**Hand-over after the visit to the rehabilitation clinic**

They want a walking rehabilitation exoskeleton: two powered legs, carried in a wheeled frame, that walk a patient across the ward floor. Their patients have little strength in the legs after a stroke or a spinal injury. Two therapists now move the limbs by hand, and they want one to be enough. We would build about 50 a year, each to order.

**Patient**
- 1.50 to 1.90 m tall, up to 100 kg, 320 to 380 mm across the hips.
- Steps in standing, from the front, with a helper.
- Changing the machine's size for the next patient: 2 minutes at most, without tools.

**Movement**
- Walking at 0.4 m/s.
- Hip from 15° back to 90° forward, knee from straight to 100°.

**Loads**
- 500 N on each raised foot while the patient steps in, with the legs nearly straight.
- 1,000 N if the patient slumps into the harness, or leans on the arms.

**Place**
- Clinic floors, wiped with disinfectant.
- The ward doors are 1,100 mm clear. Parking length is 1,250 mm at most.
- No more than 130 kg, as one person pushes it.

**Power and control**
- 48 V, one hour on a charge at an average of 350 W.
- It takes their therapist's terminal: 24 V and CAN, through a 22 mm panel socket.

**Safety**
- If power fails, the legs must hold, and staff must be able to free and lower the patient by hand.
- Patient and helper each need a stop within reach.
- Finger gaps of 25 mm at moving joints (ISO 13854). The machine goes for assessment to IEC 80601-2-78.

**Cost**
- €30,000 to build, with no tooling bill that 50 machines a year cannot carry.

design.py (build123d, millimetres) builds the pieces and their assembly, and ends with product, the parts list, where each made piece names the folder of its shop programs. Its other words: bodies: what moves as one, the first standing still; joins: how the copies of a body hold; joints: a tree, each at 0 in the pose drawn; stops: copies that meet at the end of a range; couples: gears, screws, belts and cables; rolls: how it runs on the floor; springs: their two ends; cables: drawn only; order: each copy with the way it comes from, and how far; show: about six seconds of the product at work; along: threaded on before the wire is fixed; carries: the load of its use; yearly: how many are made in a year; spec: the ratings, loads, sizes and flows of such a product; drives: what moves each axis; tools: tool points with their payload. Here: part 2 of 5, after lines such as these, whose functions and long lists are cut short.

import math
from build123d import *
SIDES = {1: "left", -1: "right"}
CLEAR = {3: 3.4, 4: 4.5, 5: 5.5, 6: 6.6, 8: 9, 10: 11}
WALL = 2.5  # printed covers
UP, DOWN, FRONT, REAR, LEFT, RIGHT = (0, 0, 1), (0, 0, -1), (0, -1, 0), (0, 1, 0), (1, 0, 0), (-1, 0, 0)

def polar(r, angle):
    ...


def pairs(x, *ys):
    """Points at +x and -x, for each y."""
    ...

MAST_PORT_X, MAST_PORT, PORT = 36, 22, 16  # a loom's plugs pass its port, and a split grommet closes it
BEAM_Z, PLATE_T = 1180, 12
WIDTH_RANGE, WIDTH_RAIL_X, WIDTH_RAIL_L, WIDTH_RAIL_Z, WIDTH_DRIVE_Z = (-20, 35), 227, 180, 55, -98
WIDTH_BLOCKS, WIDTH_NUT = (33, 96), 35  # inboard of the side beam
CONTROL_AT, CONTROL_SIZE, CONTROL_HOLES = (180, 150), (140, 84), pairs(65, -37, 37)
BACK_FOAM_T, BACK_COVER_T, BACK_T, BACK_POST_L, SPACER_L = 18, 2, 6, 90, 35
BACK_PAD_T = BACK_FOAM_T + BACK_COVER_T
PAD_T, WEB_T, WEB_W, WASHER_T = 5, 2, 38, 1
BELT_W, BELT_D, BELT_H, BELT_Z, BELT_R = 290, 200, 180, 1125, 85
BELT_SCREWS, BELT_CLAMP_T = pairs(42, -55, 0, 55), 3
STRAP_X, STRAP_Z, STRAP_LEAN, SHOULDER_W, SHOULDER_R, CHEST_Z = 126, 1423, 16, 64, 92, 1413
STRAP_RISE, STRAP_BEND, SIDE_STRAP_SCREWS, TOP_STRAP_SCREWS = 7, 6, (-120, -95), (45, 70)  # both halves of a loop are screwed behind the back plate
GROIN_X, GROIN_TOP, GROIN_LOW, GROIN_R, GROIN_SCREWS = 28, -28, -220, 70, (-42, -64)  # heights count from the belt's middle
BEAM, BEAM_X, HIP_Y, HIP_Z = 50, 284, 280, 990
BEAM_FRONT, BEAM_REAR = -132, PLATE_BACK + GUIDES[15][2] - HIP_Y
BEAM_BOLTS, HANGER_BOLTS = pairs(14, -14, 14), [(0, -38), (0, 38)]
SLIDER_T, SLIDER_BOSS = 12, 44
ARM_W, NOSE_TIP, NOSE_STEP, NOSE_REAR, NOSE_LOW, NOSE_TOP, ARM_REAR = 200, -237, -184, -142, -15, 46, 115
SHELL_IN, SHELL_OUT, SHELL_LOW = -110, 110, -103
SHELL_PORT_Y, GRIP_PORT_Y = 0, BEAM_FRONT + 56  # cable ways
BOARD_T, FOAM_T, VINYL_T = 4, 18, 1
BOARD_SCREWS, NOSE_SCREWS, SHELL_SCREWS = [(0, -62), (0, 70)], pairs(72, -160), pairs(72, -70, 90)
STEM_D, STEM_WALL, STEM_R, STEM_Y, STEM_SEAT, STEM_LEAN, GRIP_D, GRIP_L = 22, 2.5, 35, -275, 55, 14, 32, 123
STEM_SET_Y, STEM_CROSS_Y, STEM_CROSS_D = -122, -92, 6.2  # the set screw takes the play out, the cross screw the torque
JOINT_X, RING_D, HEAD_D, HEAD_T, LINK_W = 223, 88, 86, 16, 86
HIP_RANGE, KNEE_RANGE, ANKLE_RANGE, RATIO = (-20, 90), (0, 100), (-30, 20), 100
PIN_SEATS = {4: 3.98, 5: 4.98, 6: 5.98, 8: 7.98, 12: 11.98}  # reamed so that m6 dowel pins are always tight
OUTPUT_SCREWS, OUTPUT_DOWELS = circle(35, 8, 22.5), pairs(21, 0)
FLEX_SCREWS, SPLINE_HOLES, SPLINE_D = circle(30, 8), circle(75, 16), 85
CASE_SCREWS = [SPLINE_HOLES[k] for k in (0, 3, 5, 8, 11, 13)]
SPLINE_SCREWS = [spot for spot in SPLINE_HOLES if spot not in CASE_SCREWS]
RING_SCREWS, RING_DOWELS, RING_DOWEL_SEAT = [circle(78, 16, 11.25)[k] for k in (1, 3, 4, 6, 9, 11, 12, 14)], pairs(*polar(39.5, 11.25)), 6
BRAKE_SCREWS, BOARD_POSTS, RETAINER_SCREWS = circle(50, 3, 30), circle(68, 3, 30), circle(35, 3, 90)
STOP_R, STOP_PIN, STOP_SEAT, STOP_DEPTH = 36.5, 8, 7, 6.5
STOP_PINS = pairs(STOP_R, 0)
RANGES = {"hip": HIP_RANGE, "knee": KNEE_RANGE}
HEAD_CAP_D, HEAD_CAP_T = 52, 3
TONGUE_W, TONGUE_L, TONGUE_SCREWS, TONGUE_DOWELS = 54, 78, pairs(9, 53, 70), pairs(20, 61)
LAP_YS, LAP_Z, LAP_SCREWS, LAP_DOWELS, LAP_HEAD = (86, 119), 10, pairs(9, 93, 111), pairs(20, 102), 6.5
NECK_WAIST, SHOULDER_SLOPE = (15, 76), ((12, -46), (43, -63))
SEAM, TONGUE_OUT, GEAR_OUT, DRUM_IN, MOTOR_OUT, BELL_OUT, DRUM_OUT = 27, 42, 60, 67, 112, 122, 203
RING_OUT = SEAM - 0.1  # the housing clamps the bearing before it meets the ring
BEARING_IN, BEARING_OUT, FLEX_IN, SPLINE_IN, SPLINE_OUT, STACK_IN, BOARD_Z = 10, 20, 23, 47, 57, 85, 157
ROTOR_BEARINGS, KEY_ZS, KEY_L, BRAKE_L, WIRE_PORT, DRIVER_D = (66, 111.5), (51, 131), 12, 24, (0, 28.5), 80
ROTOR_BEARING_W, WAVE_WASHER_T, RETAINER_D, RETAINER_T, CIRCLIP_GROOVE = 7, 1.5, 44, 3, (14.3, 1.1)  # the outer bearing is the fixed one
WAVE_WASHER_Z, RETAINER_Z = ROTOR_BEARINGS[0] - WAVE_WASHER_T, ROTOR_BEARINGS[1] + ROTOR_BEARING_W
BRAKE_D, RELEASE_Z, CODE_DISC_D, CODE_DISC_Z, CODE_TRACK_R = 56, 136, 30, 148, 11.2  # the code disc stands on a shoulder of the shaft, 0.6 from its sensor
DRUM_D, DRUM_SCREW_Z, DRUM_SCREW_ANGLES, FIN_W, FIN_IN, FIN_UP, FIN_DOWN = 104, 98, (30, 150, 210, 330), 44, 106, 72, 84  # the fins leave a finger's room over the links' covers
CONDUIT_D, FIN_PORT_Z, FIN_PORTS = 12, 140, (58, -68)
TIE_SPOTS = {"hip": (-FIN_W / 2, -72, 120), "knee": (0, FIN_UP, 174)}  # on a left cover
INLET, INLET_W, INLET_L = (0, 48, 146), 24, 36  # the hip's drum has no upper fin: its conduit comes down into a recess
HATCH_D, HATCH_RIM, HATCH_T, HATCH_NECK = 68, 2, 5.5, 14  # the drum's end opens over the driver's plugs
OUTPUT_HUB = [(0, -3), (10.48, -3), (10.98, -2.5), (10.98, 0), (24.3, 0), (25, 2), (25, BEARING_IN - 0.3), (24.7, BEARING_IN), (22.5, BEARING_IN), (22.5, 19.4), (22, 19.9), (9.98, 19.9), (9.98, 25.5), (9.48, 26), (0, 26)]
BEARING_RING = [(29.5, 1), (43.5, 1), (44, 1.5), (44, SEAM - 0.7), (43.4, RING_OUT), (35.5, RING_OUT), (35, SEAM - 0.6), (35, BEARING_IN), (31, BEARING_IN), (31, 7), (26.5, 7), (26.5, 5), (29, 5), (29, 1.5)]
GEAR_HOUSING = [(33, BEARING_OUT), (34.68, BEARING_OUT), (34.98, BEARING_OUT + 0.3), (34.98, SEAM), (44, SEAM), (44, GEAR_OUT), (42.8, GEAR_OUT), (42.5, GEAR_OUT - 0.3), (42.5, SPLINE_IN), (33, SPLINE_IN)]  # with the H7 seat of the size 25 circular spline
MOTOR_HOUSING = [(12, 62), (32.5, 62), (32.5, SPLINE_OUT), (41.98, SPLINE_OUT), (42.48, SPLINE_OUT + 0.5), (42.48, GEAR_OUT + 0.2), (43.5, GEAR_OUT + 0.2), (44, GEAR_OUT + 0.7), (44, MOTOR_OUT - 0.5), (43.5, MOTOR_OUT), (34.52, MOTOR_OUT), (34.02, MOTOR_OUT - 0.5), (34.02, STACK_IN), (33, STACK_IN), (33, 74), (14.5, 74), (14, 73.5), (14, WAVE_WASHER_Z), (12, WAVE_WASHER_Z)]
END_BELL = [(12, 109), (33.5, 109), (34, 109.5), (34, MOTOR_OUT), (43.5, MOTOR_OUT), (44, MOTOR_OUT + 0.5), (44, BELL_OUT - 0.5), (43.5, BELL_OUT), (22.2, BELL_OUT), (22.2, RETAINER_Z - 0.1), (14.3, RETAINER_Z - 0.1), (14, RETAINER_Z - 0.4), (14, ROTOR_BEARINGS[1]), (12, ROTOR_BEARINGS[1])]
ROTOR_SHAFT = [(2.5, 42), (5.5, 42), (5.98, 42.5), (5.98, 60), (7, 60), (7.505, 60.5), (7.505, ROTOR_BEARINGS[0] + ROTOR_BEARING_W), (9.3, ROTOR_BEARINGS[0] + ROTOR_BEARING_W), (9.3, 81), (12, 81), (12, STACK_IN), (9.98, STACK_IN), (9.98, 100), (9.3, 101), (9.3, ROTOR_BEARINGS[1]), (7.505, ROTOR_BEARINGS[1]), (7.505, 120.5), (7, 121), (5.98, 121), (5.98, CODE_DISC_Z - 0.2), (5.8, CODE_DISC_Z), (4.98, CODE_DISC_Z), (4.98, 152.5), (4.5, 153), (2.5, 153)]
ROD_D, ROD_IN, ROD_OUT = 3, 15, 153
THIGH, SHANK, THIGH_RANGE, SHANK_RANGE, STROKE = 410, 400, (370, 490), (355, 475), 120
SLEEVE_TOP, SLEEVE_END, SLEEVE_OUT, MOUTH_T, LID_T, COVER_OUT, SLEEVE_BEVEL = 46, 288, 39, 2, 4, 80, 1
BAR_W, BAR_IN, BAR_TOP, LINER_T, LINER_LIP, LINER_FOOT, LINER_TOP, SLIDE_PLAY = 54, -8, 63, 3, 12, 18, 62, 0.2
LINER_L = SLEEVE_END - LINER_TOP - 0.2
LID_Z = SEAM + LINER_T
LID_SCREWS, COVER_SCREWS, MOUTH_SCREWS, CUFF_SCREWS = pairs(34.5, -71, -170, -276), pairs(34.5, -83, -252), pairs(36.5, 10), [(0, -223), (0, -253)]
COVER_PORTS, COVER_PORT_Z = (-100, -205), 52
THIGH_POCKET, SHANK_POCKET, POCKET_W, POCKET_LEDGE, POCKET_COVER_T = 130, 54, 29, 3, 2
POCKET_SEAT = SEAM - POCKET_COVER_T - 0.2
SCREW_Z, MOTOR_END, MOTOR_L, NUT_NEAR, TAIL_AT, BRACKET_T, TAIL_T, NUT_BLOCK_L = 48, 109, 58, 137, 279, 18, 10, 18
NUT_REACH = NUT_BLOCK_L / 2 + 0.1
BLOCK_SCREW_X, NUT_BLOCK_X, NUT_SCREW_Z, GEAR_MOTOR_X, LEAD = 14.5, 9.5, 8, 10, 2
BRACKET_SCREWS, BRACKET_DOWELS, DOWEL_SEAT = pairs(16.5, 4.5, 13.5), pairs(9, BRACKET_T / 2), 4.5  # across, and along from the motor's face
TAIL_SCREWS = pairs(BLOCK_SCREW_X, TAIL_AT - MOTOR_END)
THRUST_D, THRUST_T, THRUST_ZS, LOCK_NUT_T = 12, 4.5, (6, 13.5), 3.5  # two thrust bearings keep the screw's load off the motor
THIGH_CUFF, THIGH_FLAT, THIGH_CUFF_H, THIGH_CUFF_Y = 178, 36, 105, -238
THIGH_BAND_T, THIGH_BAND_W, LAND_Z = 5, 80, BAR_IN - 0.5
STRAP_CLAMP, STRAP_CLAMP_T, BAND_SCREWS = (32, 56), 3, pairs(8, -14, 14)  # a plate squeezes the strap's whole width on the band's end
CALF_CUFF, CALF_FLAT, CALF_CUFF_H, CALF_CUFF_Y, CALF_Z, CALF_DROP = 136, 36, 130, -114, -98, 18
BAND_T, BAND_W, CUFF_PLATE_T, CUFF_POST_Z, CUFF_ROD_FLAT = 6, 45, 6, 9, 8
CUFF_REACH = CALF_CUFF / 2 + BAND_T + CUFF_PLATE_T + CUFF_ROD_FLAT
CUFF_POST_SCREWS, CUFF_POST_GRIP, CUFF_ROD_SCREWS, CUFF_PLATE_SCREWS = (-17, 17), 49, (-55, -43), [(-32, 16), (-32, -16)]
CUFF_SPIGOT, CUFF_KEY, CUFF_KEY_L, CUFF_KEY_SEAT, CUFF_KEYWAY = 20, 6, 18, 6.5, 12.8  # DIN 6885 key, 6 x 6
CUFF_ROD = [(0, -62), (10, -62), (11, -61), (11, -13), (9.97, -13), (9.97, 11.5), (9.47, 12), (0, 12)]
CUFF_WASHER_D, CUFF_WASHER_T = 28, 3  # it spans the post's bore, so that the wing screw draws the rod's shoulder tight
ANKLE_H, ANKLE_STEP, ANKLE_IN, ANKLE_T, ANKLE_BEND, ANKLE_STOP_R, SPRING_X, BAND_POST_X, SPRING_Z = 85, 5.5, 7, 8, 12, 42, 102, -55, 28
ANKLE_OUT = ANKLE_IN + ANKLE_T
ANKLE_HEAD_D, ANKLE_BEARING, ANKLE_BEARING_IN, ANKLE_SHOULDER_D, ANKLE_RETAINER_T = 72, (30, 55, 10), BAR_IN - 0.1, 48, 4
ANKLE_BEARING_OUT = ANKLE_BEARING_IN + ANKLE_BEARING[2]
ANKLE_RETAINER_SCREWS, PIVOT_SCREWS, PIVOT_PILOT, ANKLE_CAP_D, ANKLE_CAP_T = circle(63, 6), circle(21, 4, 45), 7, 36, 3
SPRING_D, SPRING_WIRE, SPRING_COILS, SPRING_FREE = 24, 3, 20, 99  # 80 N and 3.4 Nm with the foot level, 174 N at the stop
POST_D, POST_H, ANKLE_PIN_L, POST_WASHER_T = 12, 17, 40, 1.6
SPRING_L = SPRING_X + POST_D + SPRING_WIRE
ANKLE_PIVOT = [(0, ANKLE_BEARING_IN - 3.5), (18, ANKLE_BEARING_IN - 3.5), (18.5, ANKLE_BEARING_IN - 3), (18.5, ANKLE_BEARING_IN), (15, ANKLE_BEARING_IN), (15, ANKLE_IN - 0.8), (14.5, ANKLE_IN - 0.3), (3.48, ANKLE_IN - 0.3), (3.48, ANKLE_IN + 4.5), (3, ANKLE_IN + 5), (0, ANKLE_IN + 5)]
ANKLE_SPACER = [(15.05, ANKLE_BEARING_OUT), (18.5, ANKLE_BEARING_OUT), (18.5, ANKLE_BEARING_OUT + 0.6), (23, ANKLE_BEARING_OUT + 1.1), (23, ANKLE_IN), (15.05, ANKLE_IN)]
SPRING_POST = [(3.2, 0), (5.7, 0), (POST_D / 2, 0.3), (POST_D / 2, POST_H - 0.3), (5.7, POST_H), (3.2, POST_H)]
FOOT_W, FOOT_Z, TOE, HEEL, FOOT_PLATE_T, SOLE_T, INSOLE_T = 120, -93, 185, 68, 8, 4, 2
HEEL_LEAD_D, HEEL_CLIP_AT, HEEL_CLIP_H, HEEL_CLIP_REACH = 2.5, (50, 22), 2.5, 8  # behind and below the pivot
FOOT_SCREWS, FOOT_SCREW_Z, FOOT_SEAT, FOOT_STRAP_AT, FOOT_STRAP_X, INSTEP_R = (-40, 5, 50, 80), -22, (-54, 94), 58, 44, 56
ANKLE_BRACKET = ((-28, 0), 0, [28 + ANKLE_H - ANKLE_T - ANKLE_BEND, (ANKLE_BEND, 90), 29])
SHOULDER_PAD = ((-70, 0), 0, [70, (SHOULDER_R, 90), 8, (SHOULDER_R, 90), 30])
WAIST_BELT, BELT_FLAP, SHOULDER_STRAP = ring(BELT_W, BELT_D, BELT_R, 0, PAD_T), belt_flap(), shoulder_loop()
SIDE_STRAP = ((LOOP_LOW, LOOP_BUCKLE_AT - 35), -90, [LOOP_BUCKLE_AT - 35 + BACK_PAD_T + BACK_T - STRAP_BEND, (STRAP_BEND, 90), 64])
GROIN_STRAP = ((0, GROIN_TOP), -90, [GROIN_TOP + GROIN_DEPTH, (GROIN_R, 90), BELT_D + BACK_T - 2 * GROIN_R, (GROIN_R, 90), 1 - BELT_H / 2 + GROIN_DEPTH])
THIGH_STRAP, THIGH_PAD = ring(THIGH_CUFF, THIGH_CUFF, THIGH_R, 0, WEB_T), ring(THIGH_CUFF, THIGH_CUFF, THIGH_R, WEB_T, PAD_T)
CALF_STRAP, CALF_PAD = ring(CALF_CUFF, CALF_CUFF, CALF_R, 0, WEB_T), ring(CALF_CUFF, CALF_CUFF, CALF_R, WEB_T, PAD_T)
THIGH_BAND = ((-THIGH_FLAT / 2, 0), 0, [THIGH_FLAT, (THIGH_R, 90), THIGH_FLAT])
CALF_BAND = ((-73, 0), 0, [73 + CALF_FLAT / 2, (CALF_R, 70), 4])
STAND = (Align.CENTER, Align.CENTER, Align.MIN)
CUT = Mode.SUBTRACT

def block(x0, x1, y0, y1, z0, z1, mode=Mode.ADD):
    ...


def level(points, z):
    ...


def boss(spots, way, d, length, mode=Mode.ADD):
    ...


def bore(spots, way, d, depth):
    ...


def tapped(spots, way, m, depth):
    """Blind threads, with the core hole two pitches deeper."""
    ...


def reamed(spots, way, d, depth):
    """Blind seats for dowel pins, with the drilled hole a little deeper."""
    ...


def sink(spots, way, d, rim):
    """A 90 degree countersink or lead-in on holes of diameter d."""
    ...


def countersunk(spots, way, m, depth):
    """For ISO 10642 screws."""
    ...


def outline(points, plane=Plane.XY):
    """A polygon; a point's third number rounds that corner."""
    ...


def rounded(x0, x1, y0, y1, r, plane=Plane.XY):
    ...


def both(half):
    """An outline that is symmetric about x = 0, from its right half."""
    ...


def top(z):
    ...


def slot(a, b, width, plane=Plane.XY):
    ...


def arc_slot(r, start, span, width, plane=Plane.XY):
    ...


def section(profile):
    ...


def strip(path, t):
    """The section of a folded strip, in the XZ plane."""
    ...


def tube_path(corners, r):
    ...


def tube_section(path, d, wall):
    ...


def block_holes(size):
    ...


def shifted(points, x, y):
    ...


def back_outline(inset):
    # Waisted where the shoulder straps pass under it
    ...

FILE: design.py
def make_back_foam():
    with BuildPart() as p:
        extrude(back_outline(BACK_COVER_T + 1.5), BACK_FOAM_T)
    return p.part


def back_form(inset):
    with BuildPart() as p:
        extrude(back_outline(inset), BACK_PAD_T - inset)
        fillet(p.faces().sort_by(Axis.Z)[-1].edges(), 6 - inset)
    return p.part


def make_back_cover():
    with BuildPart() as p:
        add(back_form(0))
        add(back_form(BACK_COVER_T), mode=CUT)
    return p.part


def make_waist_belt():
    with BuildPart() as p:
        extrude(strip(WAIST_BELT, PAD_T), BELT_H / 2, both=True)
        bore(level(BELT_SCREWS, BELT_D), DOWN, CLEAR[4], PAD_T)
    return p.part


def make_belt_clamp():
    with BuildPart() as p:
        extrude(rounded(-55, 55, -70, 70, 12), BELT_CLAMP_T)
        countersunk(level(BELT_SCREWS, BELT_CLAMP_T), DOWN, 4, BELT_CLAMP_T)
    return p.part


def make_lumbar_pad():
    with BuildPart() as p:
        extrude(rounded(-62, 62, -80, 80, 18), PAD_T)
    return p.part


def make_belt_flap():
    with BuildPart() as p:
        extrude(strip(BELT_FLAP, WEB_T), BELT_H / 2 - 2, both=True)
    return p.part


def make_groin_strap():
    """x runs forward from behind the pelvic plate, z up from the belt's middle."""
    with BuildPart() as p:
        extrude(strip(GROIN_STRAP, WEB_T), WEB_W / 2, both=True)
        bore([(0, 0, z) for z in GROIN_SCREWS], LEFT, CLEAR[5], WEB_T)
    return p.part


def make_shoulder_pad():
    with BuildPart() as p:
        extrude(strip(SHOULDER_PAD, PAD_T), SHOULDER_W / 2, both=True)
    return p.part


def loop_half(path, screws):
    with BuildPart() as p:
        extrude(strip(path, WEB_T), WEB_W / 2, both=True)
        bore([(along, 0, -BACK_PAD_T - BACK_T) for along in screws], DOWN, CLEAR[5], WEB_T)
    return p.part


def make_shoulder_strap():
    return loop_half(SHOULDER_STRAP, TOP_STRAP_SCREWS)


def make_side_strap():
    return loop_half(SIDE_STRAP, SIDE_STRAP_SCREWS)


def make_chest_strap():
    with BuildPart() as p:
        extrude(rounded(-STRAP_X - 20, STRAP_X + 20, -12.5, 12.5, 3), WEB_T)
    return p.part


# ---------------------------------------------------------------- armrests
def slider_holes():
    return [spot for x in WIDTH_BLOCKS for side in SIDES for spot in shifted(block_holes(15), x, side * WIDTH_RAIL_Z)]


def make_slider_left():
    """x runs inward from the side beam, over two blocks on each rail; the arm's cables pass through its window."""
    with BuildPart() as p:
        half, inner, high, low, tab = BEAM / 2, WIDTH_BLOCKS[1] + 20, WIDTH_RAIL_Z + 19, WIDTH_DRIVE_Z - 16, WIDTH_NUT + 12
        extrude(outline([(-half, -half, 3), (2, -half, 8.5), (2, low, 12), (tab, low, 3), (tab, -high, 8.5), (inner, -high, 3), (inner, high, 3), (2, high, 3), (2, half, 8.5), (-half, half, 3)]), SLIDER_T)
        extrude(rounded(-half, half, -half, half, 3), SLIDER_BOSS)
        extrude(rounded(half + 4, inner - 16, -28, 28, 8.5), SLIDER_T, mode=CUT)
        bore(level(slider_holes(), 0), UP, CLEAR[4], SLIDER_T)
        bore(level(BEAM_BOLTS, 0), UP, CLEAR[8], SLIDER_BOSS)
        bore(level(BEAM_BOLTS, SLIDER_BOSS), DOWN, 14, SLIDER_BOSS - 20)
        bore([(WIDTH_NUT, WIDTH_DRIVE_Z + side * NUT_BLOCK_X, 0) for side in SIDES], UP, 4, SLIDER_T)
    return p.part


def make_slider_right():
    with BuildPart() as p:
        add(make_slider_left().mirror(Plane.YZ))
    return p.part


def make_side_beam():
    with BuildPart() as p:
        half = BEAM / 2
        block(-half, half, BEAM_FRONT, BEAM_REAR, -half, half)
        for a, b in ((-22, 22), (84, BEAM_REAR - 34)):
            extrude(rounded(-18, 18, a, b, 7, top(-half)), BEAM - 8, mode=CUT)  # pockets
        bore(level(HANGER_BOLTS, half), DOWN, CLEAR[10], BEAM)
        bore(level(HANGER_BOLTS, half), DOWN, 18, 20)
        tapped(level(BOARD_SCREWS, half), DOWN, 4, 10)
        bore([(0, BEAM_FRONT, 0)], REAR, STEM_D + 0.1, STEM_SEAT + 8)
        with Locations(Plane((0, BEAM_FRONT + STEM_SEAT + 8, 0), z_dir=REAR)):
            Cone((STEM_D + 0.1) / 2, 0, 6.6, align=STAND, mode=CUT)  # the drill's point
        bore([(0, STEM_SET_Y, -half)], UP, 8, half - 8)
        bore([(0, STEM_CROSS_Y, -half)], UP, 6, half)
        bore([(0, STEM_CROSS_Y, half)], DOWN, CLEAR[6], half)
        bore([(0, STEM_CROSS_Y, half)], DOWN, 11, 6.5)
        bore([(0, GRIP_PORT_Y, -half)], UP, 10.5, half - 6)  # the stop button's cable
        tapped([(x, BEAM_REAR, z) for x, z in BEAM_BOLTS], FRONT, 8, 22)
    return p.part


def make_hip_hanger():
    """In the hip's frame."""
    with BuildPart() as p:
        high, half = BEAM_Z - BEAM / 2 - HIP_Z, TONGUE_W / 2
        extrude(outline(both([(half, RING_D / 2 + 3, 3), (half, high - 52, 9), (52, high - 28, 6), (52, high)]), top(TONGUE_OUT)), DRUM_IN - 1 - TONGUE_OUT)
        extrude(outline(both([(52, high - 26), (52, high)]), top(TONGUE_OUT)), 32)
        bore(level(TONGUE_SCREWS, TONGUE_OUT), UP, 6, DRUM_IN - TONGUE_OUT)
        bore(level(TONGUE_DOWELS, TONGUE_OUT), UP, 6.1, 12)
        tapped([(y, high, BEAM_X - JOINT_X) for x, y in HANGER_BOLTS], FRONT, 10, 22)
    return p.part


def arm_shell_body(w):
    """The left arm shell, less a wall w."""
    front, rear, outer, inner = NOSE_REAR + 0.5 + w, ARM_REAR - 4 - w, SHELL_OUT - w, SHELL_IN + w
    with BuildPart() as p:
        extrude(outline([(inner, rear), (outer, rear), (outer, front), (inner + 28, front), (inner, -50)], top(SHELL_LOW + w)), BEAM / 2 - SHELL_LOW - w - w)
        extrude(outline([(front - 1, NOSE_LOW), (front + 20, NOSE_LOW), (front + 56, SHELL_LOW), (front - 1, SHELL_LOW)], Plane.YZ), 150, both=True, mode=CUT)
        flank = p.faces().sort_by(Axis.X)[-1]
        fillet([e for e in flank.edges() if e.center().Z > BEAM / 2 - 5 or e.center().Z < NOSE_LOW - 5 or e.center().Y > 0], 17 - w)
        underside = p.faces().sort_by(Axis.Z)[0]
        inboard = [e for e in p.edges() if e.center().X < inner + 30 and e.center().Z < NOSE_LOW - 5 and e.center().Y < rear - 1]
        fillet(inboard + [e for e in underside.edges() if e.center().Y < front + 60], 8 - w)
        extrude(outline([(inner - 1, rear + 1), (outer, rear + 1), (outer, front, 10 - w), (inner - 1, front)]), -SHELL_LOW + 1, both=True, mode=Mode.INTERSECT)  # the flank blends into the nose's seam
    return p.part


def make_arm_shell_left():
    with BuildPart() as p:
        half = BEAM / 2
        add(arm_shell_body(0))
        add(arm_shell_body(WALL), mode=CUT)
        extrude(rounded(-62, 62, -128, ARM_REAR - 18, 8, top(half - 2 * WALL)), 2 * WALL, mode=CUT)
        boss(level(SHELL_SCREWS, half), DOWN, 11, 12)
        bore(level(SHELL_SCREWS, half), DOWN, 5, 9)
        block(-half - 22, half + 0.5, 60, ARM_REAR, -half - 0.5, half, CUT)
        block(-half - 0.5, half + 0.5, NOSE_REAR, -110, -half - 0.5, half, CUT)
        block(JOINT_X + TONGUE_OUT - BEAM_X - 1, JOINT_X + DRUM_IN - BEAM_X, -TONGUE_W / 2 - 1, TONGUE_W / 2 + 1, SHELL_LOW, SHELL_LOW + 2 * WALL, CUT)
        bore([(JOINT_X + FIN_PORT_Z - BEAM_X, SHELL_PORT_Y, SHELL_LOW)], UP, PORT, 2 * WALL)
        for x in (-48, 60):
            extrude(slot((x, -88), (x, -56), 3, Plane.XZ.offset(80)), 45, mode=CUT)
        bore([(SHELL_OUT - 6, NOSE_REAR, -4)], REAR, 3, 2 * WALL)
    return p.part


def make_arm_shell_right():
    with BuildPart() as p:
        add(make_arm_shell_left().mirror(Plane.YZ))
    return p.part


def nose_outline(w, z):
    half = ARM_W / 2 - w
    with BuildSketch(top(z)) as sketch:
        with BuildLine():
            Polyline((half, NOSE_STEP - 8), (half, NOSE_REAR), (-half, NOSE_REAR), (-half, NOSE_STEP - 8))
            ThreePointArc((-half, NOSE_STEP - 8), (0, NOSE_TIP + w), (half, NOSE_STEP - 8))
        make_face()
    return sketch.sketch


def make_arm_nose():
    with BuildPart() as p:
        half = BEAM / 2
        extrude(nose_outline(0, NOSE_LOW), NOSE_TOP - NOSE_LOW)
        fillet(p.faces().sort_by(Axis.Z)[-1].edges().filter_by(GeomType.CIRCLE), 2)
        block(-ARM_W, ARM_W, NOSE_STEP, NOSE_REAR, half, NOSE_TOP, CUT)
        extrude(nose_outline(WALL, NOSE_LOW + WALL), half - NOSE_LOW - 2 * WALL, mode=CUT)
        with BuildPart(mode=CUT):
            extrude(nose_outline(WALL, 0), NOSE_TOP - WALL)
            block(-ARM_W, ARM_W, NOSE_STEP - WALL, NOSE_REAR, 0, NOSE_TOP, CUT)
        with BuildPart(mode=CUT):  # the seam round its foot
            extrude(nose_outline(0, NOSE_LOW + 12), 0.8)
            extrude(nose_outline(0.6, NOSE_LOW + 12), 0.8, mode=CUT)
        boss(level(NOSE_SCREWS, half), DOWN, 11, 12)
        bore(level(NOSE_SCREWS, half), DOWN, 5, 9)
        bore([(0, NOSE_TIP - 1, 0)], REAR, STEM_D + 1, 12)
    return p.part


def pad_outline(inset, z=0):
    return rounded(inset - ARM_W / 2, ARM_W / 2 - inset, NOSE_STEP + 1 + inset, ARM_REAR - inset, 12 - inset, top(z))


def make_pad_board():
    with BuildPart() as p:
        extrude(pad_outline(0), BOARD_T)
        countersunk(level(BOARD_SCREWS + NOSE_SCREWS + SHELL_SCREWS, BOARD_T), DOWN, 4, BOARD_T)
        bore([(0, STEM_CROSS_Y, 0)], UP, 12, BOARD_T)  # over the grip's cross screw
    return p.part


def make_pad_foam():
    with BuildPart() as p:
        extrude(pad_outline(VINYL_T + 1.5), FOAM_T)
    return p.part


def pad_form(inset):
    with BuildPart() as p:
        extrude(pad_outline(inset), FOAM_T + VINYL_T - inset)
        fillet(p.faces().sort_by(Axis.Z)[-1].edges(), 6 - inset)
    return p.part


def make_pad_cover():
    with BuildPart() as p:
        add(pad_form(0))
        add(pad_form(VINYL_T), mode=CUT)
    return p.part


def make_grip_stem_left():
    """Its cross hole stands upright when the grip leans inward."""
    with BuildPart() as p:
        path = tube_path([(0, BEAM_FRONT + STEM_SEAT, 0), (0, STEM_Y, 0), (0, STEM_Y, STEM_R + GRIP_L)], STEM_R)
        sweep(tube_section(path, STEM_D, STEM_WALL), path)
        z, x = polar(1, STEM_LEAN)
        bore([(-x * STEM_D, STEM_CROSS_Y, -z * STEM_D)], (x, 0, z), STEM_CROSS_D, 2 * STEM_D)
    return p.part


def make_grip_stem_right():
    with BuildPart() as p:
        add(make_grip_stem_left().mirror(Plane.YZ))
    return p.part


# ---------------------------------------------------------------- hip and knee module
def make_output_hub():
    with BuildPart() as p:
        revolve(section(OUTPUT_HUB), Axis.Z)
        tapped(level(OUTPUT_SCREWS, 0), UP, 6, 11)
        reamed(level(OUTPUT_DOWELS, 0), UP, 5, 6)
        tapped(level(FLEX_SCREWS, BEARING_OUT - 0.1), DOWN, 6, 9.5)
        bore([(0, 0, SEAM)], DOWN, ROD_D + 0.1, SEAM - ROD_IN)
    return p.part


def make_clamp_disc():
    with BuildPart() as p:
        Cylinder(25.5, FLEX_IN - BEARING_OUT, align=STAND)
        bore([(0, 0, 0)], UP, 20.2, FLEX_IN - BEARING_OUT)
        bore(level(FLEX_SCREWS, 0), UP, 6.2, FLEX_IN - BEARING_OUT)
    return p.part


def ring_holes():
    bore(level(RING_SCREWS, 1), UP, CLEAR[4], SEAM)
    bore(level(RING_SCREWS, 1), UP, 7.5, 5)
    reamed(level(STOP_PINS, 1), UP, STOP_PIN, STOP_SEAT)
    reamed(level(RING_DOWELS, RING_OUT), DOWN, 5, RING_DOWEL_SEAT)


def make_bearing_ring():
    with BuildPart() as p:
        revolve(section(BEARING_RING), Axis.Z)
        ring_holes()
    return p.part


def make_knee_ring_left():
    """The knee's bearing ring, with its neck."""
    with BuildPart() as p:
        half, (waist, flare), (near, far) = BAR_W / 2, NECK_WAIST, LAP_YS
        revolve(section([BEARING_RING[0], (RING_D / 2, 1), (RING_D / 2, RING_OUT), *BEARING_RING[5:]]), Axis.Z)
        extrude(outline([(-half, 30), (0, 42), (waist, 38), (waist, flare, 7), (half, near), (half, far - 0.5, 2), (-half, far - 0.5, 2)], top(1)), RING_OUT - 1)
        fillet([e for e in p.edges().filter_by(Axis.Z) if 20 < e.center().Y < RING_D / 2], 9)
        block(-BAR_W, BAR_W, near - 0.5, far, 1, LAP_Z, CUT)
        ring_holes()
        bore(level(LAP_SCREWS, RING_OUT), DOWN, CLEAR[6], SEAM)
        bore(level(LAP_SCREWS, RING_OUT), DOWN, 10.5, LAP_HEAD)
        bore(level(LAP_DOWELS, RING_OUT), DOWN, PIN_SEATS[6], SEAM)
    return p.part


def make_knee_ring_right():
    with BuildPart() as p:
        add(make_knee_ring_left().mirror(Plane.YZ))
    return p.part


def housing_holes():
    tapped(level(SPLINE_HOLES, SPLINE_IN), DOWN, 4, 10.5)
    tapped(level(RING_SCREWS, SEAM), UP, 4, 11)
    bore(level(RING_DOWELS, SEAM), UP, 5.1, RING_DOWEL_SEAT + 1)


def make_knee_housing():
    with BuildPart() as p:
        revolve(section(GEAR_HOUSING), Axis.Z)
        housing_holes()
    return p.part


def make_gear_housing():
    """The hip's, with the tongue that it hangs by."""
    with BuildPart() as p:
        revolve(section(GEAR_HOUSING), Axis.Z)
        extrude(outline(both([(10, 40), (TONGUE_W / 2, 30), (TONGUE_W / 2, TONGUE_L, 6)]), top(SEAM)), TONGUE_OUT - SEAM)
        fillet(p.edges().filter_by(Axis.Z).filter_by(lambda e: abs(abs(e.center().X) - TONGUE_W / 2) < 0.01 and e.center().Y < RING_D / 2), 9)
        housing_holes()
        bore(level(TONGUE_SCREWS, SEAM), UP, CLEAR[6], TONGUE_OUT - SEAM)
        bore(level(TONGUE_DOWELS, SEAM), UP, PIN_SEATS[6], TONGUE_OUT - SEAM)
    return p.part


def make_motor_housing():
    with BuildPart() as p:
        revolve(section(MOTOR_HOUSING), Axis.Z)
        bore(level(CASE_SCREWS, SPLINE_OUT), UP, CLEAR[4], MOTOR_OUT - SPLINE_OUT)
        bore(level(SPLINE_SCREWS, SPLINE_OUT), UP, 7.5, 4.5)  # room for the heads of the spline's own screws
        for angle in DRUM_SCREW_ANGLES:
            tapped([(*polar(RING_D / 2, angle), DRUM_SCREW_Z)], (*polar(-1, angle), 0), 3, 6)
    return p.part


def make_end_bell():
    with BuildPart() as p:
        revolve(section(END_BELL), Axis.Z)
        bore(level(CASE_SCREWS, MOTOR_OUT), UP, CLEAR[4], BELL_OUT - MOTOR_OUT)
        bore(level(CASE_SCREWS, BELL_OUT), DOWN, 7.5, 4)
        tapped(level(BRAKE_SCREWS + BOARD_POSTS, BELL_OUT), DOWN, 3, 7)
        tapped(level(RETAINER_SCREWS, RETAINER_Z - 0.1), DOWN, 3, 6)
        bore([(*WIRE_PORT, BELL_OUT)], DOWN, 8.5, 15)
    return p.part


def make_bearing_retainer():
    with BuildPart() as p:
        Cylinder(RETAINER_D / 2, RETAINER_T, align=STAND)
        bore([(0, 0, 0)], UP, 24, RETAINER_T)
        countersunk(level(RETAINER_SCREWS, RETAINER_T), DOWN, 3, RETAINER_T)
    return p.part


def make_rotor_shaft():
    with BuildPart() as p:
        revolve(section(ROTOR_SHAFT), Axis.Z)
        add(make_ring(16, CIRCLIP_GROOVE[0], RETAINER_Z, RETAINER_Z + CIRCLIP_GROOVE[1]), mode=CUT)  # DIN 471 groove
        for z in KEY_ZS:  # DIN 6885 keyways, 4 x 4
            extrude(slot((0, z - KEY_L / 2 + 2), (0, z + KEY_L / 2 - 2), 4, Plane.YZ.offset(3.5)), 4, mode=CUT)
    return p.part


def make_encoder_rod():
    with BuildPart() as p:
        boss([(0, 0, ROD_IN)], UP, ROD_D, ROD_OUT - ROD_IN)
    return p.part


def make_driver_board():
    with BuildPart() as p:
        Cylinder(DRIVER_D / 2, 1.6, align=STAND)
        bore(level(BOARD_POSTS, 0), UP, 3.2, 1.6)
    return p.part


def make_control_board():
    with BuildPart() as p:
        x, y = CONTROL_SIZE
        block(-x / 2, x / 2, -y / 2, y / 2, 0, 1.6)
        bore(level(CONTROL_HOLES, 0), UP, 3.2, 1.6)
    return p.part


def drum_body(w, joint):
    """The drum with its fins, less a wall w."""
    r, end = DRUM_D / 2 - w, DRUM_OUT - w
    with BuildPart() as fins:
        upper = [(FIN_UP - w, FIN_IN + w), (FIN_UP - w, end - 20), (40, end - 6)] if joint == "knee" else [(0, FIN_IN + w), (0, end - 6)]
        side = [*upper, (-40, end - 6), (w - FIN_DOWN, end - 36), (w - FIN_DOWN, FIN_IN + w)]
        extrude(outline(side, Plane.YZ), FIN_W / 2 - w, both=True)
        fillet(fins.edges(), 5 - w)
    with BuildPart() as p:
        revolve(section([(0, DRUM_IN), (r, DRUM_IN), (r, end - 30), (r - 2, end - 3 * bool(w), 11 - w), (0, end - 3 * bool(w))]), Axis.Z)
        add(fins.part)
    return p.part


def drum_ports(s, joint):
    """Where a drum's upper and lower conduits pass its wall, and the way out."""
    upper, lower = (((s * FIN_W / 2, y, FIN_PORT_Z), (s, 0, 0)) for y in FIN_PORTS)
    return (INLET, REAR) if joint == "hip" else upper, lower


def tie_seat(s, joint):
    """The screw of a drum's cable tie, and the way that it looks."""
    x, y, z = TIE_SPOTS[joint]
    return Vector(s * x, y, z), Vector((-s, 0, 0) if joint == "hip" else REAR)

def drum_cover(joint):
    """A left one: its +x is the rear."""
    with BuildPart() as p:
        add(drum_body(0, joint))
        add(drum_body(WALL, joint), mode=CUT)
        if joint == "hip":
            floor, x, z = Plane(INLET, x_dir=LEFT, z_dir=REAR), INLET_W / 2, INLET_L / 2
            extrude(rounded(-x - WALL, x + WALL, -z - WALL, z + WALL, 4, floor.offset(-WALL)), WALL + 1.8)
            extrude(rounded(-x, x, -z, z, 2, floor), 2 * WALL, mode=CUT)
        boss([(0, 0, DRUM_OUT - 1)], DOWN, HATCH_D + 2 * WALL, HATCH_NECK - 1)
        bore([(0, 0, DRUM_OUT)], DOWN, HATCH_D, HATCH_NECK)
        bore([(0, 0, DRUM_OUT)], DOWN, HATCH_D + 2 * HATCH_RIM, HATCH_RIM)
        extrude(slot((0, RELEASE_Z), (0, RELEASE_Z + 7), 7, Plane.YZ), DRUM_D, mode=CUT)  # the brake's release lever, at the rear
        spot, way = tie_seat(1, joint)
        bore([spot], -way, CLEAR[3], WALL)
        revolve(section([(RING_D / 2 + 0.4, DRUM_IN), (DRUM_D / 2 - 1, DRUM_IN), (DRUM_D / 2 - 1, DRUM_IN + WALL), (RING_D / 2 + 0.4, DRUM_IN + WALL)]), Axis.Z)
        for angle in DRUM_SCREW_ANGLES:
            spot, way = (*polar(DRUM_D / 2, angle), DRUM_SCREW_Z), (*polar(-1, angle), 0)
            boss([(*polar(DRUM_D / 2 - 1, angle), DRUM_SCREW_Z)], way, 11, (DRUM_D - RING_D) / 2 - 1.1)
            bore([spot], way, CLEAR[3], 10)
            bore([spot], way, 6.2, 3)
        for spot, way in drum_ports(1, joint):
            bore([Vector(spot) - Vector(way) * 8], way, PORT, 16)
    return p.part


def make_hip_cover_left():
    return drum_cover("hip")


def make_hip_cover_right():
    with BuildPart() as p:
        add(make_hip_cover_left().mirror(Plane.YZ))
    return p.part


def make_drum_cover_left():
    return drum_cover("knee")


def make_drum_cover_right():
    with BuildPart() as p:
        add(make_drum_cover_left().mirror(Plane.YZ))
    return p.part


def make_drum_lid():
    """The vented end of a drum, on four snap hooks; its face lies at z = 0."""
    r, catch = HATCH_D / 2 - 0.2, -HATCH_NECK - 0.1
    with BuildPart() as hook:
        revolve(section([(r - 1.5, -HATCH_T), (r, -HATCH_T), (r, catch), (r + 0.7, catch - 0.3), (r - 0.5, catch - 2.6), (r - 1.5, catch - 2.6)]), Axis.Z, 14)
    with BuildPart() as p:
        revolve(section([(0, -HATCH_T), (r, -HATCH_T), (r, -HATCH_RIM), (r + HATCH_RIM, -HATCH_RIM), (r + HATCH_RIM, 0), (32, 0), (29, -3), (23, -3), (18, 2, 8), (0, 2)]), Axis.Z)
        with BuildSketch():
            with PolarLocations(26.5, 24):
                SlotOverall(5, 2)
        extrude(amount=-HATCH_T, mode=CUT)
        with PolarLocations(0, 4, -22):
            add(hook.part)
    return p.part


# ---------------------------------------------------------------- telescopic links
def shoulder(x, inset=0):
    """A point on the line of a left link's sloped rear shoulder, or on one that far inside it; the front shoulder mirrors it."""
    (x0, y0), (x1, y1) = SHOULDER_SLOPE
    slope = (y1 - y0) / (x1 - x0)
    return x, y0 + slope * (x - x0) - inset * math.hypot(1, slope)


def link_sleeve(joint):
    """A left one: its +x is the rear."""
    with BuildPart() as p:
        half, channel, floor = LINK_W / 2, BAR_W / 2 + LINER_T, BAR_IN - LINER_T
        boss([(0, 0, -HEAD_T)], UP, HEAD_D, HEAD_T)
        block(-half, half, -SLEEVE_END, 0, -HEAD_T, 0)
        extrude(outline(both([*SHOULDER_SLOPE, (half, -SLEEVE_END)])), SLEEVE_OUT)
        bore([(0, 0, -HEAD_T)], UP, HEAD_CAP_D + 0.4, HEAD_CAP_T)
        chamfer(p.faces().sort_by(Axis.Z)[0].edges(), SLEEVE_BEVEL)
        block(-channel, channel, -SLEEVE_END, -LINER_TOP, floor, SLEEVE_OUT, CUT)
        bore(level(pairs(channel - 6.5, -LINER_TOP), floor), UP, 13, SLEEVE_OUT - floor)  # corner reliefs, so that the liners butt on the end wall
        rim = half - 3.5
        extrude(outline(both([(11, -SLEEVE_TOP - 4, 6.5), (*shoulder(rim, 4), 6.5), (rim, -SLEEVE_END - 20)]), top(LID_Z)), SLEEVE_OUT - LID_Z, mode=CUT)
        low, high = RANGES[joint]
        for pin in (0, 180):
            extrude(arc_slot(STOP_R, pin + (low if joint == "hip" else -high) - 0.5, high - low + 1, STOP_PIN + 0.4, top(-STOP_DEPTH)), STOP_DEPTH, mode=CUT)
        tapped([(0, 0, HEAD_CAP_T - HEAD_T)], UP, 3, 7)
        bore([(0, 0, 0)], DOWN, 22, 3.5)
        sink([(0, 0, 0)], DOWN, 22, 23)
        bore(level(OUTPUT_SCREWS, 0), DOWN, CLEAR[6], HEAD_T)
        bore(level(OUTPUT_SCREWS, -HEAD_T), UP, 11, HEAD_CAP_T + 6.5)
        bore(level(OUTPUT_DOWELS, 0), DOWN, 5.1, 6.5)
        tapped(level(LID_SCREWS, LID_Z), DOWN, 4, 10)
        bore(level(COVER_SCREWS, -HEAD_T), UP, CLEAR[4], HEAD_T + LID_Z)
        bore(level(COVER_SCREWS, -HEAD_T), UP, 8, 5.5)
        tapped([(x, -SLEEVE_END, z) for x, z in MOUTH_SCREWS], REAR, 3, 7)
    return p.part


def make_thigh_sleeve_left():
    with BuildPart() as p:
        add(link_sleeve("hip"))
        extrude(rounded(-10, 10, THIGH_CUFF_Y - 25, THIGH_CUFF_Y + 25, 5, top(LAND_Z)), -LINER_T)  # a land for the cuff's threads
        bore(level(CUFF_SCREWS, -HEAD_T), UP, 5, HEAD_T + LAND_Z)
    return p.part


def make_thigh_sleeve_right():
    with BuildPart() as p:
        add(make_thigh_sleeve_left().mirror(Plane.YZ))
    return p.part


def make_shank_sleeve_left():
    with BuildPart() as p:
        add(link_sleeve("knee"))
        bore([(-LINK_W / 2, CALF_CUFF_Y + y, CUFF_POST_Z) for y in CUFF_POST_SCREWS], LEFT, 6, LINK_W / 2 - BAR_W / 2)
    return p.part


def make_shank_sleeve_right():
    with BuildPart() as p:
        add(make_shank_sleeve_left().mirror(Plane.YZ))
    return p.part


def make_head_cap():
    with BuildPart() as p:
        Cylinder(HEAD_CAP_D / 2, HEAD_CAP_T, align=STAND)
        countersunk([(0, 0, HEAD_CAP_T)], DOWN, 3, HEAD_CAP_T)
    return p.part


def liner_section():
    web, lip = LINER_T - SLIDE_PLAY, -LINER_LIP
    return [(0, 0), (0, LID_Z - BAR_IN + LINER_T), (lip, LID_Z - BAR_IN + LINER_T), (lip, SEAM - BAR_IN + LINER_T + SLIDE_PLAY), (-web, SEAM - BAR_IN + LINER_T + SLIDE_PLAY), (-web, web), (-LINER_FOOT, web), (-LINER_FOOT, 0)]


def make_liner():
    with BuildPart() as p:
        extrude(outline(liner_section()), LINER_L)
    return p.part


def on_lid(points):
    """Places on a screw drive's base, in the link's frame."""
    return [(across, -MOTOR_END - along) for across, along in points]


def make_link_lid():
    with BuildPart() as p:
        half = LINK_W / 2 - 3.8
        extrude(outline(both([(half, -SLEEVE_END + 0.2), (*shoulder(half, 4.3), 7), (11, -SLEEVE_TOP - 4.3, 7)])), LID_T)
        extrude(rounded(-17, 17, -NUT_NEAR - STROKE - NUT_REACH, NUT_REACH - NUT_NEAR, 2), LID_T, mode=CUT)  # its ends stop the nut block
        bore(level(LID_SCREWS + COVER_SCREWS, 0), UP, CLEAR[4], LID_T)
        for points, d in ((BRACKET_SCREWS, 4), (BRACKET_DOWELS, 4.1), (TAIL_SCREWS, 3)):
            bore(level(on_lid(points), 0), UP, d, LID_T)
    return p.part


def make_mouth_plate():
    with BuildPart() as p:
        extrude(rounded(-LINK_W / 2, LINK_W / 2, -HEAD_T, SLEEVE_OUT - 0.2, 1), MOUTH_T)
        block(-BAR_W / 2 - 0.5, BAR_W / 2 + 0.5, BAR_IN - 0.5, SEAM + 0.5, 0, MOUTH_T, CUT)
        bore(level(MOUTH_SCREWS, 0), UP, CLEAR[3], MOUTH_T)
    return p.part


def pocket(a, b, more, z):
    half = POCKET_W / 2 + more
    return rounded(-half, half, a - more, b + more, 7 + more, top(z))


def bar_features(shortest, first):
    """Pockets and the nut block's threads, on a bar whose link is that short at least."""
    nut = shortest - NUT_NEAR
    for a, b in ((first, nut - 14), (nut + 14, shortest - BAR_TOP - 8)):
        extrude(pocket(a, b, 0, BAR_IN + 4), SEAM - BAR_IN, mode=CUT)
    extrude(pocket(first, nut - 14, POCKET_LEDGE, POCKET_SEAT), SEAM - POCKET_SEAT, mode=CUT)
    tapped(level(pairs(NUT_BLOCK_X, nut), SEAM), DOWN, 4, 12)


def pocket_cover(shortest, first):
    """It shuts the pocket that runs out of the sleeve, flush, so that no finger is drawn in."""
    with BuildPart() as p:
        extrude(pocket(first, shortest - NUT_NEAR - 14, POCKET_LEDGE - 0.2, 0), POCKET_COVER_T)
    return p.part


def make_thigh_bar_cover():
    return pocket_cover(THIGH_RANGE[0], THIGH_POCKET)


def make_shank_bar_cover():
    return pocket_cover(SHANK_RANGE[0], SHANK_POCKET)


def make_thigh_bar():
    """In the knee's frame."""
    with BuildPart() as p:
        extrude(rounded(-BAR_W / 2, BAR_W / 2, LAP_YS[0], THIGH_RANGE[0] - BAR_TOP, 2, top(BAR_IN)), SEAM - BAR_IN)
        block(-BAR_W, BAR_W, 0, LAP_YS[1], LAP_Z, SEAM, CUT)
        bar_features(THIGH_RANGE[0], THIGH_POCKET)
        tapped(level(LAP_SCREWS, LAP_Z), DOWN, 6, 12)
        bore(level(LAP_DOWELS, LAP_Z), DOWN, 6.1, 12)
    return p.part


def make_shank_bar():
    """In the ankle's frame."""
    with BuildPart() as p:
        half, end = BAR_W / 2, SHANK_RANGE[0] - BAR_TOP
        with BuildSketch(top(BAR_IN)) as shape:
            add(outline(both([(12, -ANKLE_STOP_R - 13, 10), (half, 0), (half, end, 2)])))
            Circle(ANKLE_HEAD_D / 2)
            fillet([v for v in shape.vertices() if abs(math.hypot(v.X, v.Y) - ANKLE_HEAD_D / 2) < 0.01 and abs(v.Y) > 1], 9)
        extrude(amount=SEAM - BAR_IN)
        block(-BAR_W, BAR_W, -2 * BAR_W, 44, ANKLE_STEP, SEAM, CUT)
        bar_features(SHANK_RANGE[0], SHANK_POCKET)
        bore([(0, 0, BAR_IN)], UP, ANKLE_SHOULDER_D, ANKLE_STEP - BAR_IN)
        bore([(0, 0, BAR_IN)], UP, ANKLE_BEARING[1], ANKLE_BEARING_OUT - BAR_IN)  # H7 seat of the RB3010
        sink([(0, 0, BAR_IN)], UP, ANKLE_BEARING[1], ANKLE_BEARING[1] + 0.6)
        tapped(level(ANKLE_RETAINER_SCREWS, BAR_IN), UP, 3, 9)
        bore([(0, -ANKLE_STOP_R, BAR_IN)], UP, PIN_SEATS[POST_D], ANKLE_STEP - BAR_IN)
    return p.part


def link_cover_body(w):
    half, near, far = LINK_W / 2 - w, SLEEVE_TOP + w, SLEEVE_END + MOUTH_T - w
    with BuildPart() as p:
        extrude(outline(both([(half, SLEEVE_OUT), (half, SLEEVE_OUT + 16 - w / 2), (24 - w / 2, COVER_OUT - w)]), Plane.XZ), far)
        side = [(-near, SLEEVE_OUT), (-near, 58 - w / 2), (-near - 10, COVER_OUT - w), (-226, COVER_OUT - w), (-far, 67 - w), (-far, SLEEVE_OUT)]
        extrude(outline(side, Plane.YZ), LINK_W, both=True, mode=Mode.INTERSECT)
        fillet([e for e in p.edges() if min(v.Z for v in e.vertices()) > SLEEVE_OUT + 1], 4 - w)
        for s in SIDES:
            extrude(outline([(s * x, y) for x, y in (shoulder(0, w), shoulder(LINK_W, w), (LINK_W, 0))]), COVER_OUT, mode=CUT)
        bore([(0, 0, DRUM_IN - 2 - w)], UP, DRUM_D + 4 + 2 * w, COVER_OUT)
    return p.part


def make_link_cover_left():
    with BuildPart() as p:
        add(link_cover_body(0))
        add(link_cover_body(WALL), mode=CUT)
        boss(level(COVER_SCREWS, LID_Z + LID_T), UP, 9, 25)
        bore(level(COVER_SCREWS, LID_Z + LID_T), UP, 5, 9)
        ports = [(LINK_W / 2, y, COVER_PORT_Z) for y in COVER_PORTS]  # flat seats for the conduits' grommets, toward the rear
        boss(ports, RIGHT, PORT + 8, 9)
        bore([(x - WALL, y, z) for x, y, z in ports], RIGHT, PORT + 3.5, 12)
        bore(ports, RIGHT, PORT, WALL)
    return p.part


def make_link_cover_right():
    with BuildPart() as p:
        add(make_link_cover_left().mirror(Plane.YZ))
    return p.part


# The three blocks of a lead screw drive have their z along the screw and their -y toward the base
SCREW_LIFT, BRACKET_TOP = SCREW_Z - LID_Z - LID_T, 12


def make_motor_bracket():
    with BuildPart() as p:
        extrude(outline(both([(21, -SCREW_LIFT), (21, BRACKET_TOP, 1)])), BRACKET_T)
        bore([(0, 0, 0)], UP, CLEAR[6], BRACKET_T)
        bore([(0, 0, 0)], UP, THRUST_D + 0.1, THRUST_ZS[0] + THRUST_T)
        bore([(0, 0, THRUST_ZS[1])], UP, THRUST_D + 0.1, THRUST_T)
        bore(level(pairs(GEAR_MOTOR_X, 0), 0), UP, CLEAR[3], BRACKET_T)
        bore(level(pairs(GEAR_MOTOR_X, 0), BRACKET_T), DOWN, 6, 3)
        bore([(x, BRACKET_TOP, z) for x, z in BRACKET_SCREWS], FRONT, CLEAR[4], BRACKET_TOP + SCREW_LIFT)
        reamed([(x, -SCREW_LIFT, z) for x, z in BRACKET_DOWELS], REAR, 4, DOWEL_SEAT)
    return p.part


def make_tail_block():
    with BuildPart() as p:
        extrude(outline(both([(18.5, -SCREW_LIFT), (18.5, 7, 1)]), top(-TAIL_T / 2)), TAIL_T)
        bore([(0, 0, -TAIL_T / 2)], UP, 5.1, TAIL_T)
        bore([(x, 7, 0) for x, y in pairs(BLOCK_SCREW_X, 0)], FRONT, CLEAR[3], 7 + SCREW_LIFT)
    return p.part


def make_nut_block():
    with BuildPart() as p:
        extrude(rounded(-14.5, 14.5, SEAM - SCREW_Z, SCREW_LIFT, 1, top(-NUT_BLOCK_L / 2)), NUT_BLOCK_L)
        bore([(0, 0, -NUT_BLOCK_L / 2)], UP, 10.3, NUT_BLOCK_L)
        tapped([(0, s * NUT_SCREW_Z, NUT_BLOCK_L / 2) for s in SIDES], DOWN, 3, 8)
        bore([(x, SCREW_LIFT, 0) for x, y in pairs(NUT_BLOCK_X, 0)], FRONT, CLEAR[4], 40)
        bore([(x, SCREW_LIFT, 0) for x, y in pairs(NUT_BLOCK_X, 0)], FRONT, 7.5, 4.5)
    return p.part


# ---------------------------------------------------------------- cuffs and feet
def cuff_holes(x, z, way, d):
    """Holes through the side of a thigh cuff that lies on the sleeve."""
    bore([(x, y - THIGH_CUFF_Y, z) for _, y in CUFF_SCREWS], way, d, 12)


def clamp_outline(more=0, z=0):
    x, y = (size / 2 + more for size in STRAP_CLAMP)
    return rounded(-x, x, -y, y, 3 + more, top(z))


def make_strap_clamp():
    with BuildPart() as p:
        extrude(clamp_outline(), STRAP_CLAMP_T)
        countersunk(level(BAND_SCREWS, STRAP_CLAMP_T), DOWN, 4, STRAP_CLAMP_T)
    return p.part


def make_clamp_pad():
    with BuildPart() as p:
        extrude(clamp_outline(), WEB_T)
    return p.part


def make_thigh_band():
    with BuildPart() as p:
        extrude(strip(THIGH_BAND, THIGH_BAND_T), THIGH_BAND_W / 2, both=True)
        cuff_holes(0, 0, UP, CLEAR[5])
        bore([(THIGH_CUFF / 2, y, THIGH_BAND_T + THIGH_CUFF / 2 + x) for x, y in BAND_SCREWS], LEFT, 4, THIGH_BAND_T)
    return p.part


def make_thigh_strap():
    with BuildPart() as p:
        extrude(strip(THIGH_STRAP, WEB_T), WEB_W / 2 + 6, both=True)
        cuff_holes(THIGH_CUFF / 2, THIGH_CUFF / 2, RIGHT, 11)
        bore(level(BAND_SCREWS, THIGH_CUFF), DOWN, CLEAR[4], WEB_T)
    return p.part


def make_thigh_pad():
    with BuildPart() as p:
        extrude(strip(THIGH_PAD, PAD_T), THIGH_CUFF_H / 2, both=True)
        cuff_holes(THIGH_CUFF / 2, THIGH_CUFF / 2, RIGHT, 11)
        extrude(clamp_outline(1, THIGH_CUFF), -WEB_T - PAD_T, mode=CUT)
    return p.part


def make_calf_strap():
    with BuildPart() as p:
        extrude(strip(CALF_STRAP, WEB_T), WEB_W / 2, both=True)
    return p.part


def make_calf_pad():
    with BuildPart() as p:
        extrude(strip(CALF_PAD, PAD_T), CALF_CUFF_H / 2, both=True)
    return p.part


def cuff_rod_holes():
    """On the calf band and its plate, whose x runs inward from the calf's middle."""
    return [(CALF_Z - CUFF_POST_Z - z, 0) for z in CUFF_ROD_SCREWS]


def make_calf_band():
    with BuildPart() as p:
        extrude(strip(CALF_BAND, BAND_T), BAND_W / 2, both=True)
        bore(level(cuff_rod_holes(), 0), UP, CLEAR[6], BAND_T)
        bore(level(CUFF_PLATE_SCREWS, 0), UP, 5, BAND_T)
    return p.part


def make_cuff_plate():
    with BuildPart() as p:
        extrude(rounded(-73, -25, -BAND_W / 2 - 1, BAND_W / 2 + 1, 2), CUFF_PLATE_T)
        bore(level(cuff_rod_holes(), 0), UP, CLEAR[6], CUFF_PLATE_T)
        bore(level(CUFF_PLATE_SCREWS, 0), UP, CLEAR[5], CUFF_PLATE_T)
    return p.part


def make_band_sleeve():
    with BuildPart() as p:
        extrude(rounded(-24, 14, -40, 40, 5), WEB_T)
    return p.part


def make_sleeve_strip():
    """Two of these close the band sleeve to a tunnel round the calf band."""
    with BuildPart() as p:
        extrude(rounded(-CALF_FLAT / 2, 14, -8, 8, 2), BAND_T + WEB_T)
    return p.part


def make_strap_tail():
    """The free end by which a cuff is drawn tight."""
    with BuildPart() as p:
        extrude(rounded(17, 62, -WEB_W / 2, WEB_W / 2, 3), WEB_T)
    return p.part


def make_cuff_post():
    """x stands off the sleeve's front face, y lies along the rod."""
    with BuildPart() as p:
        reach = CUFF_REACH - LINK_W / 2
        half = [(0, 20), (5, 20, 1), (15, 10, 6.5), (reach - 21, 10, 6.5), (reach - 16, 13, 3), (reach + 17, 13, 5)]
        extrude(outline(half + [(c[0], -c[1], *c[2:]) for c in half[::-1]], top(-24)), 48)
        bore([(reach, -13, 0)], REAR, CUFF_SPIGOT, 26)
        block(reach - CUFF_KEYWAY, reach, -13, 13, -CUFF_KEY / 2, CUFF_KEY / 2, CUT)
        bore([(0, 0, z) for z in CUFF_POST_SCREWS], LEFT, CLEAR[6], CUFF_POST_GRIP)
        bore([(CUFF_POST_GRIP, 0, z) for z in CUFF_POST_SCREWS], LEFT, 11, reach)
    return p.part


def cuff_key_outline():
    reach = (CUFF_KEY_L - CUFF_KEY) / 2
    return slot((0, -reach), (0, reach), CUFF_KEY, Plane.YZ.offset(CUFF_KEY_SEAT))


def make_cuff_rod():
    with BuildPart() as p:
        revolve(section(CUFF_ROD), Axis.Z)
        block(CUFF_ROD_FLAT, 12, -12, 12, -62, -22, CUT)
        extrude(cuff_key_outline(), CUFF_KEY, mode=CUT)
        tapped([(0, 0, 12)], DOWN, 6, 16)
        tapped([(CUFF_ROD_FLAT, 0, z) for z in CUFF_ROD_SCREWS], RIGHT, 6, 11)
    return p.part


def make_cuff_washer():
    with BuildPart() as p:
        Cylinder(CUFF_WASHER_D / 2, CUFF_WASHER_T, align=STAND)
        bore([(0, 0, 0)], UP, CLEAR[6], CUFF_WASHER_T)
    return p.part


def make_ankle_bracket_right():
    """x runs down from the pivot, y to the rear, z inward."""
    with BuildPart() as p:
        (rear, front), ear = (-ahead for ahead in FOOT_SEAT), SPRING_X + 12
        extrude(strip(ANKLE_BRACKET, ANKLE_T), ear, both=True)
        shape = [(-26, -24, 22), (-26, 24, 22), (30, 66, 10), (30, ear, 8), (54, ear, 8), (54, rear, 8), (100, rear), (100, front), (54, front, 10)]
        extrude(outline(shape), 60, mode=Mode.INTERSECT)
        bore([(0, 0, 0)], UP, PIVOT_PILOT, ANKLE_T)
        bore(level(PIVOT_SCREWS, 0), UP, CLEAR[5], ANKLE_T)
        extrude(arc_slot(ANKLE_STOP_R, ANKLE_RANGE[0], ANKLE_RANGE[1] - ANKLE_RANGE[0], POST_D + 0.6), ANKLE_T, mode=CUT)
        bore([(ANKLE_STOP_R, y, 0) for y in (SPRING_X, BAND_POST_X)], UP, 6, ANKLE_T)
        bore([(*HEEL_CLIP_AT[::-1], 0)], UP, 4, ANKLE_T)
        bore([(ANKLE_H, -ahead, ANKLE_OUT - FOOT_SCREW_Z) for ahead in FOOT_SCREWS], RIGHT, 8, ANKLE_T)
    return p.part


def make_ankle_bracket_left():
    with BuildPart() as p:
        add(make_ankle_bracket_right().mirror(Plane.XZ))
    return p.part


def make_ankle_spacer():
    with BuildPart() as p:
        revolve(section(ANKLE_SPACER), Axis.Z)
    return p.part


def make_ankle_retainer():
    with BuildPart() as p:
        Cylinder(ANKLE_HEAD_D / 2, ANKLE_RETAINER_T, align=STAND)
        bore([(0, 0, 0)], UP, ANKLE_SHOULDER_D, ANKLE_RETAINER_T)
        countersunk(level(ANKLE_RETAINER_SCREWS, ANKLE_RETAINER_T), DOWN, 3, ANKLE_RETAINER_T)
    return p.part


def make_ankle_cap():
    with BuildPart() as p:
        Cylinder(ANKLE_CAP_D / 2, ANKLE_CAP_T, align=STAND)
        bore(level(PIVOT_SCREWS, 0), UP, CLEAR[5], ANKLE_CAP_T)
    return p.part


def make_ankle_pad():
    with BuildPart() as p:
        Cylinder(ANKLE_HEAD_D / 2, PAD_T, align=STAND)
    return p.part


def make_ankle_pivot():
    with BuildPart() as p:
        revolve(section(ANKLE_PIVOT), Axis.Z)
        tapped(level(PIVOT_SCREWS, ANKLE_IN - 0.3), DOWN, 5, 11)
    return p.part


def make_spring_post():
    with BuildPart() as p:
        revolve(section(SPRING_POST), Axis.Z)
    return p.part


def make_ankle_spring():
    with BuildPart() as p:
        coil = SPRING_D - SPRING_WIRE
        boss([(0, 0, coil - 1.5)], UP, SPRING_D, SPRING_L - 2 * coil + 3)
        bore([(0, 0, 0)], UP, coil - SPRING_WIRE, SPRING_L)
        eyes = [(0, -SPRING_WIRE / 2, z) for z in (coil / 2, SPRING_L - coil / 2)]
        block(-SPRING_D / 2, SPRING_D / 2, -SPRING_WIRE / 2, SPRING_WIRE / 2, coil / 2, coil)
        block(-SPRING_D / 2, SPRING_D / 2, -SPRING_WIRE / 2, SPRING_WIRE / 2, SPRING_L - coil, SPRING_L - coil / 2)
        boss(eyes, REAR, SPRING_D, SPRING_WIRE)
        bore(eyes, REAR, coil - SPRING_WIRE, SPRING_WIRE)
        block(-SPRING_D, SPRING_D, -SPRING_D, SPRING_D, 0, SPRING_L, Mode.INTERSECT)
    return p.part


def sole_outline(inset):
    half = FOOT_W / 2 - inset
    return outline([(inset - TOE, -half, 36), (HEEL - 3 - inset, -half, 14), (HEEL - 3 - inset, half, 14), (inset - TOE, half, 36)])
